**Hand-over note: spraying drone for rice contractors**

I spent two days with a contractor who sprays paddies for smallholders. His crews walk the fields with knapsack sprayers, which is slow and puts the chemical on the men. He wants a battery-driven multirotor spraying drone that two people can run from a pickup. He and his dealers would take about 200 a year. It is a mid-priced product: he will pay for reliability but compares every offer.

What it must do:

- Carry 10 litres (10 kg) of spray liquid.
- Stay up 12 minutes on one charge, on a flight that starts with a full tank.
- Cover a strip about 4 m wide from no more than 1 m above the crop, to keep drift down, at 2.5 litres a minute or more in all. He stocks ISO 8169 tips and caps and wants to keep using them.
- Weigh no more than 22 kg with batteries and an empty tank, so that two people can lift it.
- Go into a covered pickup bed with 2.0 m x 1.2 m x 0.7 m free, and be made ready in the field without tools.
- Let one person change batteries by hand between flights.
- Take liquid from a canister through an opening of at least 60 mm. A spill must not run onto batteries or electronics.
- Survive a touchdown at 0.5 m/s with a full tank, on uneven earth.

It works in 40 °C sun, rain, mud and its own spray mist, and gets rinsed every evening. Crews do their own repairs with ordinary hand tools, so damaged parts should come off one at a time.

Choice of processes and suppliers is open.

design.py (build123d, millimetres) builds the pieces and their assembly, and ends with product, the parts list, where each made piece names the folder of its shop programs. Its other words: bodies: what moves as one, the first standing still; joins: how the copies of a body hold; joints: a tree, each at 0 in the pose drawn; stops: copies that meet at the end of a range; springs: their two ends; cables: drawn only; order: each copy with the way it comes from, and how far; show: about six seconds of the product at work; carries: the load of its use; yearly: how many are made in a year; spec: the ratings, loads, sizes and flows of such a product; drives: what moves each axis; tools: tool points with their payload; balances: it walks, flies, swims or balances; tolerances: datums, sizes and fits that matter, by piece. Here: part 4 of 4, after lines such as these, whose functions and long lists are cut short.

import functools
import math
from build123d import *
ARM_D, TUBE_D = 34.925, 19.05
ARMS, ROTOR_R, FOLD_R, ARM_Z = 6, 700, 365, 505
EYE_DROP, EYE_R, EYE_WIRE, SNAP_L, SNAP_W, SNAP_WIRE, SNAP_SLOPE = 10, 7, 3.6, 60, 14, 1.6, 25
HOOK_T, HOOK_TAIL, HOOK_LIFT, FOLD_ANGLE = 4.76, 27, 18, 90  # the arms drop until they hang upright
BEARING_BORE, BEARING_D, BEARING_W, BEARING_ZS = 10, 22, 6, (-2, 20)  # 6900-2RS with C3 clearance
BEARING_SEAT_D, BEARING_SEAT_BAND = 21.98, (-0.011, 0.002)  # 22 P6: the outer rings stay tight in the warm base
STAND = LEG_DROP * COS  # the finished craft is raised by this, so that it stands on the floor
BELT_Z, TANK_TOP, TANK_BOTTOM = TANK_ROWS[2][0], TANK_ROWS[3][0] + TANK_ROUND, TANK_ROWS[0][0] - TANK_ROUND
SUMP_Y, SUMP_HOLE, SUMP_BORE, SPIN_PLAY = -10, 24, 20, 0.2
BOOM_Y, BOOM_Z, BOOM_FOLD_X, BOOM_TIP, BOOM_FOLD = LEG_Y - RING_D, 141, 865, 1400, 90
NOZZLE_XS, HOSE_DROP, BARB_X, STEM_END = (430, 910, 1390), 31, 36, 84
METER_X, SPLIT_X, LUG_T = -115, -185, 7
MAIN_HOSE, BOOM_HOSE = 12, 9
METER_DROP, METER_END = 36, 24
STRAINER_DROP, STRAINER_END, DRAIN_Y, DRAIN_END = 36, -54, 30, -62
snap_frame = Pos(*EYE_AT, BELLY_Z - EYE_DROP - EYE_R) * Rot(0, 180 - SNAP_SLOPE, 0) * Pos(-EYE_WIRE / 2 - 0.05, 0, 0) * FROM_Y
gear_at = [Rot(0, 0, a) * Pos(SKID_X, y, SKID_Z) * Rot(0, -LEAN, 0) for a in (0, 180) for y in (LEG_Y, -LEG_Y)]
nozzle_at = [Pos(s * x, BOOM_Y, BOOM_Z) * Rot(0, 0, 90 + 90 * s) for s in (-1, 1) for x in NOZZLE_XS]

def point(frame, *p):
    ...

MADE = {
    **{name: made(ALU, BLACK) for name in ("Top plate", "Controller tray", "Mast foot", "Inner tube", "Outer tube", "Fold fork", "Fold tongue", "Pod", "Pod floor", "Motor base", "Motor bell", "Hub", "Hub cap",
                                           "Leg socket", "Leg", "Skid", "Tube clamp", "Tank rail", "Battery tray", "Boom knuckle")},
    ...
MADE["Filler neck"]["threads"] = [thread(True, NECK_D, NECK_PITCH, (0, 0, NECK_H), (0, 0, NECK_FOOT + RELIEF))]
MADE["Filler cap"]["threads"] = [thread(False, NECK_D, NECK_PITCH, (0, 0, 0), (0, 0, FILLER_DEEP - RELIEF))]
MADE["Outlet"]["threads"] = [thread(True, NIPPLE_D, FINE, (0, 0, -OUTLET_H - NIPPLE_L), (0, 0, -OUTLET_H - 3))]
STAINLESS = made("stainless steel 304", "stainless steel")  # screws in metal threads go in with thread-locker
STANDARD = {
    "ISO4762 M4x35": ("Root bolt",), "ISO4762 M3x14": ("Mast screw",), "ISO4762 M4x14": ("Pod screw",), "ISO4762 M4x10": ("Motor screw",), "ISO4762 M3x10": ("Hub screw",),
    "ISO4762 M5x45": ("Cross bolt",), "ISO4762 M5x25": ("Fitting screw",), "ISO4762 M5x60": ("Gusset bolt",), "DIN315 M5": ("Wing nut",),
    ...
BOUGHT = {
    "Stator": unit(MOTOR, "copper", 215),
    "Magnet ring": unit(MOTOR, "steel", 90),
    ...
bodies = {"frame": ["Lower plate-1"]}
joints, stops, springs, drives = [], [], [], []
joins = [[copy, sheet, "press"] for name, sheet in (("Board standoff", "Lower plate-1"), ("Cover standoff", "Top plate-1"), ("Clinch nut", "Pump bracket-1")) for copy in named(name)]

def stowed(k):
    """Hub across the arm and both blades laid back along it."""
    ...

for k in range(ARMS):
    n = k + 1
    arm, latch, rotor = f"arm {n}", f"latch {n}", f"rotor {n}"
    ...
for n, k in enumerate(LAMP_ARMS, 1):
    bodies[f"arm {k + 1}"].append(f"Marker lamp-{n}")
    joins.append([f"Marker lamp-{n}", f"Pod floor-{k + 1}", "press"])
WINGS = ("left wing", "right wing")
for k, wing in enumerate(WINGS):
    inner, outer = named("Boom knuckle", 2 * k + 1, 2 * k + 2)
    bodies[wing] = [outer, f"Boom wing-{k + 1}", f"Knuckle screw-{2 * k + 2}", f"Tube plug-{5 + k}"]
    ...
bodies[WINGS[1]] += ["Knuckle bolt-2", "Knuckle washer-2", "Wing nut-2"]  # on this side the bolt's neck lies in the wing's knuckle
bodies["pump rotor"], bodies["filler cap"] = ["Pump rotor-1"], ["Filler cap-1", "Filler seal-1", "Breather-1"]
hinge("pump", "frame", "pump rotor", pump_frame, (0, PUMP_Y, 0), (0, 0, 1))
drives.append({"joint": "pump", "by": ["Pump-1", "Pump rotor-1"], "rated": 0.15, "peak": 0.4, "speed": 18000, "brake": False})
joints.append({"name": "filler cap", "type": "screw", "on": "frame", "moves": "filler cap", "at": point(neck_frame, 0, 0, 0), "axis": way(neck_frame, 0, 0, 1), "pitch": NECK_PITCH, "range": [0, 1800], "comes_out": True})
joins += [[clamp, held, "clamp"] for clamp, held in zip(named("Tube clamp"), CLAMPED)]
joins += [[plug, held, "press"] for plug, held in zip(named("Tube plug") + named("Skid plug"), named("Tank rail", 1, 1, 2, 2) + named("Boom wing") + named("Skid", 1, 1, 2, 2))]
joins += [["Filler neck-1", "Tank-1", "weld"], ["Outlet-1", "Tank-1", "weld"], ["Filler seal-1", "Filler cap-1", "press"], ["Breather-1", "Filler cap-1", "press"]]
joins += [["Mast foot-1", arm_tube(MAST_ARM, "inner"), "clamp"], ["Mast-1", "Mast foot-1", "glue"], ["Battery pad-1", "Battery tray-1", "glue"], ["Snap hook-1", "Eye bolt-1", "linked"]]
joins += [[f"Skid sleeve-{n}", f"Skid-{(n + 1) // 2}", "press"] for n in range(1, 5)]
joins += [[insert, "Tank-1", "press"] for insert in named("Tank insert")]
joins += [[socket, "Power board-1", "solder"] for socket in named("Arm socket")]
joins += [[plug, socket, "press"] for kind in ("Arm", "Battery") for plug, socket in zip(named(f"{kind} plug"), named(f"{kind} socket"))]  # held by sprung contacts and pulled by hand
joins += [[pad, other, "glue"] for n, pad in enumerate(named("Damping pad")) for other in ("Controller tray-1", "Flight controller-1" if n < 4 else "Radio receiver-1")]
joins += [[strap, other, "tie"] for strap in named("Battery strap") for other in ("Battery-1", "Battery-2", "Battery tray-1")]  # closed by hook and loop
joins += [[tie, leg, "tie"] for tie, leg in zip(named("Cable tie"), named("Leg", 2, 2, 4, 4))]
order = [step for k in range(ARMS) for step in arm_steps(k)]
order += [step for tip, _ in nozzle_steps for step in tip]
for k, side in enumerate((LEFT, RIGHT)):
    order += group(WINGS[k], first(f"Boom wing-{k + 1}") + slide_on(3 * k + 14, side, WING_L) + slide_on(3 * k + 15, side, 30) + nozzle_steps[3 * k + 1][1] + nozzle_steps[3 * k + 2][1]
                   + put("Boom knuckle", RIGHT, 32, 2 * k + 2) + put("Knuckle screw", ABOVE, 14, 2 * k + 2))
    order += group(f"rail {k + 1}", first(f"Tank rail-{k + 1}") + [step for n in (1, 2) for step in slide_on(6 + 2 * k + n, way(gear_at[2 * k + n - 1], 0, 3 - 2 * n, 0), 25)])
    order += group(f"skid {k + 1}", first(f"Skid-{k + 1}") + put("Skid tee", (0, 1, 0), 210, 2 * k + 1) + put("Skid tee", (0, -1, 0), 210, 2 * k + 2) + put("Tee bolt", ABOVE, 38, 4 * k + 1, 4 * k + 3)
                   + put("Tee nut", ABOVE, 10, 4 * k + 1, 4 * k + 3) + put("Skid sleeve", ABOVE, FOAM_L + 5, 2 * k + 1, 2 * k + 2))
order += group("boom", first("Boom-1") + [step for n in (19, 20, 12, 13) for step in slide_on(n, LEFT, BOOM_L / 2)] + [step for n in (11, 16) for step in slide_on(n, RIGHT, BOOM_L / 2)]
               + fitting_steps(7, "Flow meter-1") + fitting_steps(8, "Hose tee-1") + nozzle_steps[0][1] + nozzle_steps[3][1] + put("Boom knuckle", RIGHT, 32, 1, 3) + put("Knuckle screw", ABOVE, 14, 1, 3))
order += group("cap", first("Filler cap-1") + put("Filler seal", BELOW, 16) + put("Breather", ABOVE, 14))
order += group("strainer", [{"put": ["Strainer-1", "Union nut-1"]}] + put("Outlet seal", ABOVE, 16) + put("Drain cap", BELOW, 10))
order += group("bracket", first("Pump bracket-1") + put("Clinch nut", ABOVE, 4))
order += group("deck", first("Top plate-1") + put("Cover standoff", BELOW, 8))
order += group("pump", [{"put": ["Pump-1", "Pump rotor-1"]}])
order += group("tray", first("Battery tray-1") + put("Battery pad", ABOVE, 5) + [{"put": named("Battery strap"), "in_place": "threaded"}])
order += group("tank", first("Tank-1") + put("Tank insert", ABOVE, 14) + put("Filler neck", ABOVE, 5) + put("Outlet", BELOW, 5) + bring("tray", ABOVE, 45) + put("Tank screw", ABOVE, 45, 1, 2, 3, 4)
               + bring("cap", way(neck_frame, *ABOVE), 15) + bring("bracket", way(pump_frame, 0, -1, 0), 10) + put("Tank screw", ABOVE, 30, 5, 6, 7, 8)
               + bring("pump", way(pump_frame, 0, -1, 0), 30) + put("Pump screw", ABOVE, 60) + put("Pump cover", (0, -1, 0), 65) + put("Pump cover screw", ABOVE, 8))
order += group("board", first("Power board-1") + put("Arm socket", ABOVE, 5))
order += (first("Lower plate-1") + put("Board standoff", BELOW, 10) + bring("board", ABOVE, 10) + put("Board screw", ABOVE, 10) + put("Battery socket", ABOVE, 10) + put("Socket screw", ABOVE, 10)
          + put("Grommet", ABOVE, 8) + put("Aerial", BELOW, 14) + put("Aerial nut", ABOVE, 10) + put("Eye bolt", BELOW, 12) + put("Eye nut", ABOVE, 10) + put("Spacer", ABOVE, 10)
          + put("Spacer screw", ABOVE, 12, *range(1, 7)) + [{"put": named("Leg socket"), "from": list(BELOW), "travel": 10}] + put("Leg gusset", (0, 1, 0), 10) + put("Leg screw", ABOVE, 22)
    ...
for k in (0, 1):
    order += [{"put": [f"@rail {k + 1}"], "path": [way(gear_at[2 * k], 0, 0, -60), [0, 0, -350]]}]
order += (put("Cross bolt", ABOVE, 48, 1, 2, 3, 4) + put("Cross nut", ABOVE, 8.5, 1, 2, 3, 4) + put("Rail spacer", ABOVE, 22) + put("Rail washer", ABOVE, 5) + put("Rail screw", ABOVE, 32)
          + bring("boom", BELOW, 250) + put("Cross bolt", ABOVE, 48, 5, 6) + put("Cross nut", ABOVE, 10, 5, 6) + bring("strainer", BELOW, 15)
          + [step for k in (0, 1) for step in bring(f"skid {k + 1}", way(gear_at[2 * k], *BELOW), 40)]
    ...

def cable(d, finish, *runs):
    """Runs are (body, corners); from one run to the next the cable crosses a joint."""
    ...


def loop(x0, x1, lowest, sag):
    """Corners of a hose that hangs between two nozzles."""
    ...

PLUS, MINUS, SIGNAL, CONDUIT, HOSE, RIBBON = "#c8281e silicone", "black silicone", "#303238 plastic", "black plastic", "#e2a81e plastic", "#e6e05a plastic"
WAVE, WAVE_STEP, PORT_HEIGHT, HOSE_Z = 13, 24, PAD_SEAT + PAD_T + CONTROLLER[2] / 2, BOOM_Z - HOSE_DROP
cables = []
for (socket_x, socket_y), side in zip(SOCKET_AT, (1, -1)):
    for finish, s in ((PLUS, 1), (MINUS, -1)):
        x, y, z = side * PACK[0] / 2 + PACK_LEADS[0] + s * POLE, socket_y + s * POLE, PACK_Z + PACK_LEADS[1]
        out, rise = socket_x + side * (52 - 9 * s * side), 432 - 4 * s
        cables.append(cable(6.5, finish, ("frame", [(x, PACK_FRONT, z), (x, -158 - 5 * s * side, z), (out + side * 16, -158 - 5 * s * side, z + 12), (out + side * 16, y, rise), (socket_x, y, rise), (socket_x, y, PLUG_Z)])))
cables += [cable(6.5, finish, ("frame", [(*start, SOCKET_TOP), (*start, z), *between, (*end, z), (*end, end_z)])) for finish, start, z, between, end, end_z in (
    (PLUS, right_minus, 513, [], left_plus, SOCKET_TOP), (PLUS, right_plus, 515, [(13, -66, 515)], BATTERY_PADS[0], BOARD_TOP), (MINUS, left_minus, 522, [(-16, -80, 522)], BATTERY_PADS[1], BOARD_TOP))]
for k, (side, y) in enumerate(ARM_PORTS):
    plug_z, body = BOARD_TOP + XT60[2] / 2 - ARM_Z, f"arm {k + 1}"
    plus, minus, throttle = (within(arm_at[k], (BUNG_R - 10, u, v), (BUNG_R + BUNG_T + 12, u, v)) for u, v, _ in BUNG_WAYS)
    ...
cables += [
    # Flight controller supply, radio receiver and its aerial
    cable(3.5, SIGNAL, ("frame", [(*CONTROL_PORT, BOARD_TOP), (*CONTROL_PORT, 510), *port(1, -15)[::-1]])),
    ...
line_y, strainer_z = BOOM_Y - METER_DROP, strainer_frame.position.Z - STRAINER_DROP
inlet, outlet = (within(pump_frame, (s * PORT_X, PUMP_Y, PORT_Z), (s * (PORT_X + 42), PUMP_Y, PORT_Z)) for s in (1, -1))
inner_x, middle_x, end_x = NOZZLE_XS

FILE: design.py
cables += [
    cable(MAIN_HOSE, HOSE, ("frame", [(0, SUMP_Y + STRAINER_END, strainer_z), (0, -135, strainer_z), (80, -160, strainer_z + 5), *inlet[::-1]])),
    cable(MAIN_HOSE, HOSE, ("frame", [*outlet, (-110, -130, 155), (-45, -85, BOOM_Z), (-45, line_y, BOOM_Z), (METER_X + METER_END, line_y, BOOM_Z)])),
    cable(MAIN_HOSE, HOSE, ("frame", [(METER_X - METER_END, line_y, BOOM_Z), (SPLIT_X + METER_END, line_y, BOOM_Z)])),
    cable(BOOM_HOSE, HOSE, ("frame", [(SPLIT_X, line_y, BOOM_Z + METER_END), (SPLIT_X, line_y, 185), (-290, 25, 265), (-358, 66, 205), (-358, 66, HOSE_Z), (BARB_X - inner_x, BOOM_Y, HOSE_Z)])),
    cable(BOOM_HOSE, HOSE, ("frame", [(SPLIT_X - METER_END, line_y, BOOM_Z), (-250, line_y, BOOM_Z), (-225, 30, 225), (-150, 50, 235), (-90, 80, 150), (130, 62, 125), (215, BOOM_Y, HOSE_Z), (inner_x - BARB_X, BOOM_Y, HOSE_Z)])),
]
for s, wing, sags in ((-1, WINGS[0], (44, 78)), (1, WINGS[1], (44, 38))):
    over_fold = loop(s * (inner_x + BARB_X), s * (middle_x - BARB_X), s * 630, sags[0])
    cables += [cable(BOOM_HOSE, HOSE, ("frame", over_fold[:3] + [(s * 730, BOOM_Y, HOSE_Z - 0.55 * sags[0])]), (wing, [(s * (middle_x - BARB_X - 12), BOOM_Y, HOSE_Z), over_fold[-1]])),
               cable(BOOM_HOSE, HOSE, (wing, loop(s * (middle_x + BARB_X), s * (end_x - BARB_X), s * 1170, sags[1])))]

cables += [
    cable(8, RIBBON, ("frame", [point(snap_frame, SNAP_L - 2 * SNAP_WIRE, 0, 0), (-215, 36, 418), (-305, 60, 353), (-419, 60, 297), (-521, 60, 249), (-650, 60, 205), (-812, 60, 192)])),
    cable(8, RIBBON, ("frame", [point(gear_at[1], 0, -TUBE_D / 2, 360), (215, -90, 235), (250, -90, 196), (310, -90, 172), (400, -90, 140)])),
]

TURNS, SPUN = 2880, [f"rotor {n}" for n in range(1, ARMS + 1)]
STOWED = {name: angle + TURNS * (name in SPUN) for k in range(ARMS) for name, angle in {f"latch {k + 1}": HOOK_LIFT, **stowed(k)}.items()}
FOLDED = {joint["name"]: joint["range"][1] for joint in joints if joint["name"].startswith("fold") or joint["name"] in WINGS}
show = [{"move": dict.fromkeys([*SPUN, "pump"], TURNS), "seconds": 3, "steady": True}, {"move": STOWED, "seconds": 0.6}, {"move": FOLDED, "seconds": 1.1},
        {"move": dict.fromkeys(FOLDED, 0), "seconds": 1.1}, {"move": {name: TURNS * (name in SPUN) for name in STOWED}, "seconds": 0.6}]

product = {
    "name": "Six-rotor crop sprayer",
    "yearly": 200,
    "pieces": {
        **{name: {"folder": name.lower().replace(" ", "_"), **words} for name, words in MADE.items()},
        **{name: {"bought": size, **({} if size.startswith("BEARING") else STAINLESS)} for size, names in STANDARD.items() for name in names},
        **BOUGHT,
    },
    "bodies": bodies,
    "joins": joins,
    "joints": joints,
    "stops": stops,
    "springs": springs,
    "drives": drives,
    "tools": [{"on": "Tank-1", "at": [0, 0, 270], "payload_kg": 10}],
    "balances": True,  # it flies
    "cables": cables,
    "order": order,
    "show": show,
    "carries": [{"on": ["Tank-1"], "newtons": 100}],
    "tolerances": {"Motor base": {"features": [{"at": [BEARING_SEAT_D / 2, 0, BEARING_ZS[1]], "size": list(BEARING_SEAT_BAND), "ra": 0.8}]}},
    "spec": {
        "grams": 17000,
        "size": [2 * BOOM_TIP, None, None], "volts": 44.4, "watts": 3500, "run_hours": 0.2,
        # a rotor's full thrust in a gust; the liquid's head and the breather's setting; the rotor wash on the cover
        "loads": [{"on": "Hub-1", "newtons": 120, "way": [0, 0, 1]}, {"in": "Tank-1", "bar": 0.04}, {"in": "Cover-1", "bar": 0.003}],
        "flows": [{"of": "water", "bar": 0.04, "in": [0, SUMP_Y, TANK_BOTTOM], "out": [0, SUMP_Y + STRAINER_END + 2, strainer_z], "bore": 6},
                  {"of": "water", "bar": 3.5, "in": point(nozzle_at[2], BARB_X - 2, 0, -HOSE_DROP), "out": point(nozzle_at[2], 0, 0, -STEM_END - 12), "bore": 1}],
    },
}

# Joints, springs, cables, load and flows rise with the copies
spots = [joint["at"] for joint in joints] + [spring[end][1] for spring in springs for end in ("from", "to")] + [stop[1] for run in cables for stop in run["through"]]
spots += [tool["at"] for tool in product["tools"]] + [flow[end] for flow in product["spec"]["flows"] for end in ("in", "out")]
for spot in spots:
    spot[2] = round(spot[2] + STAND, 3)
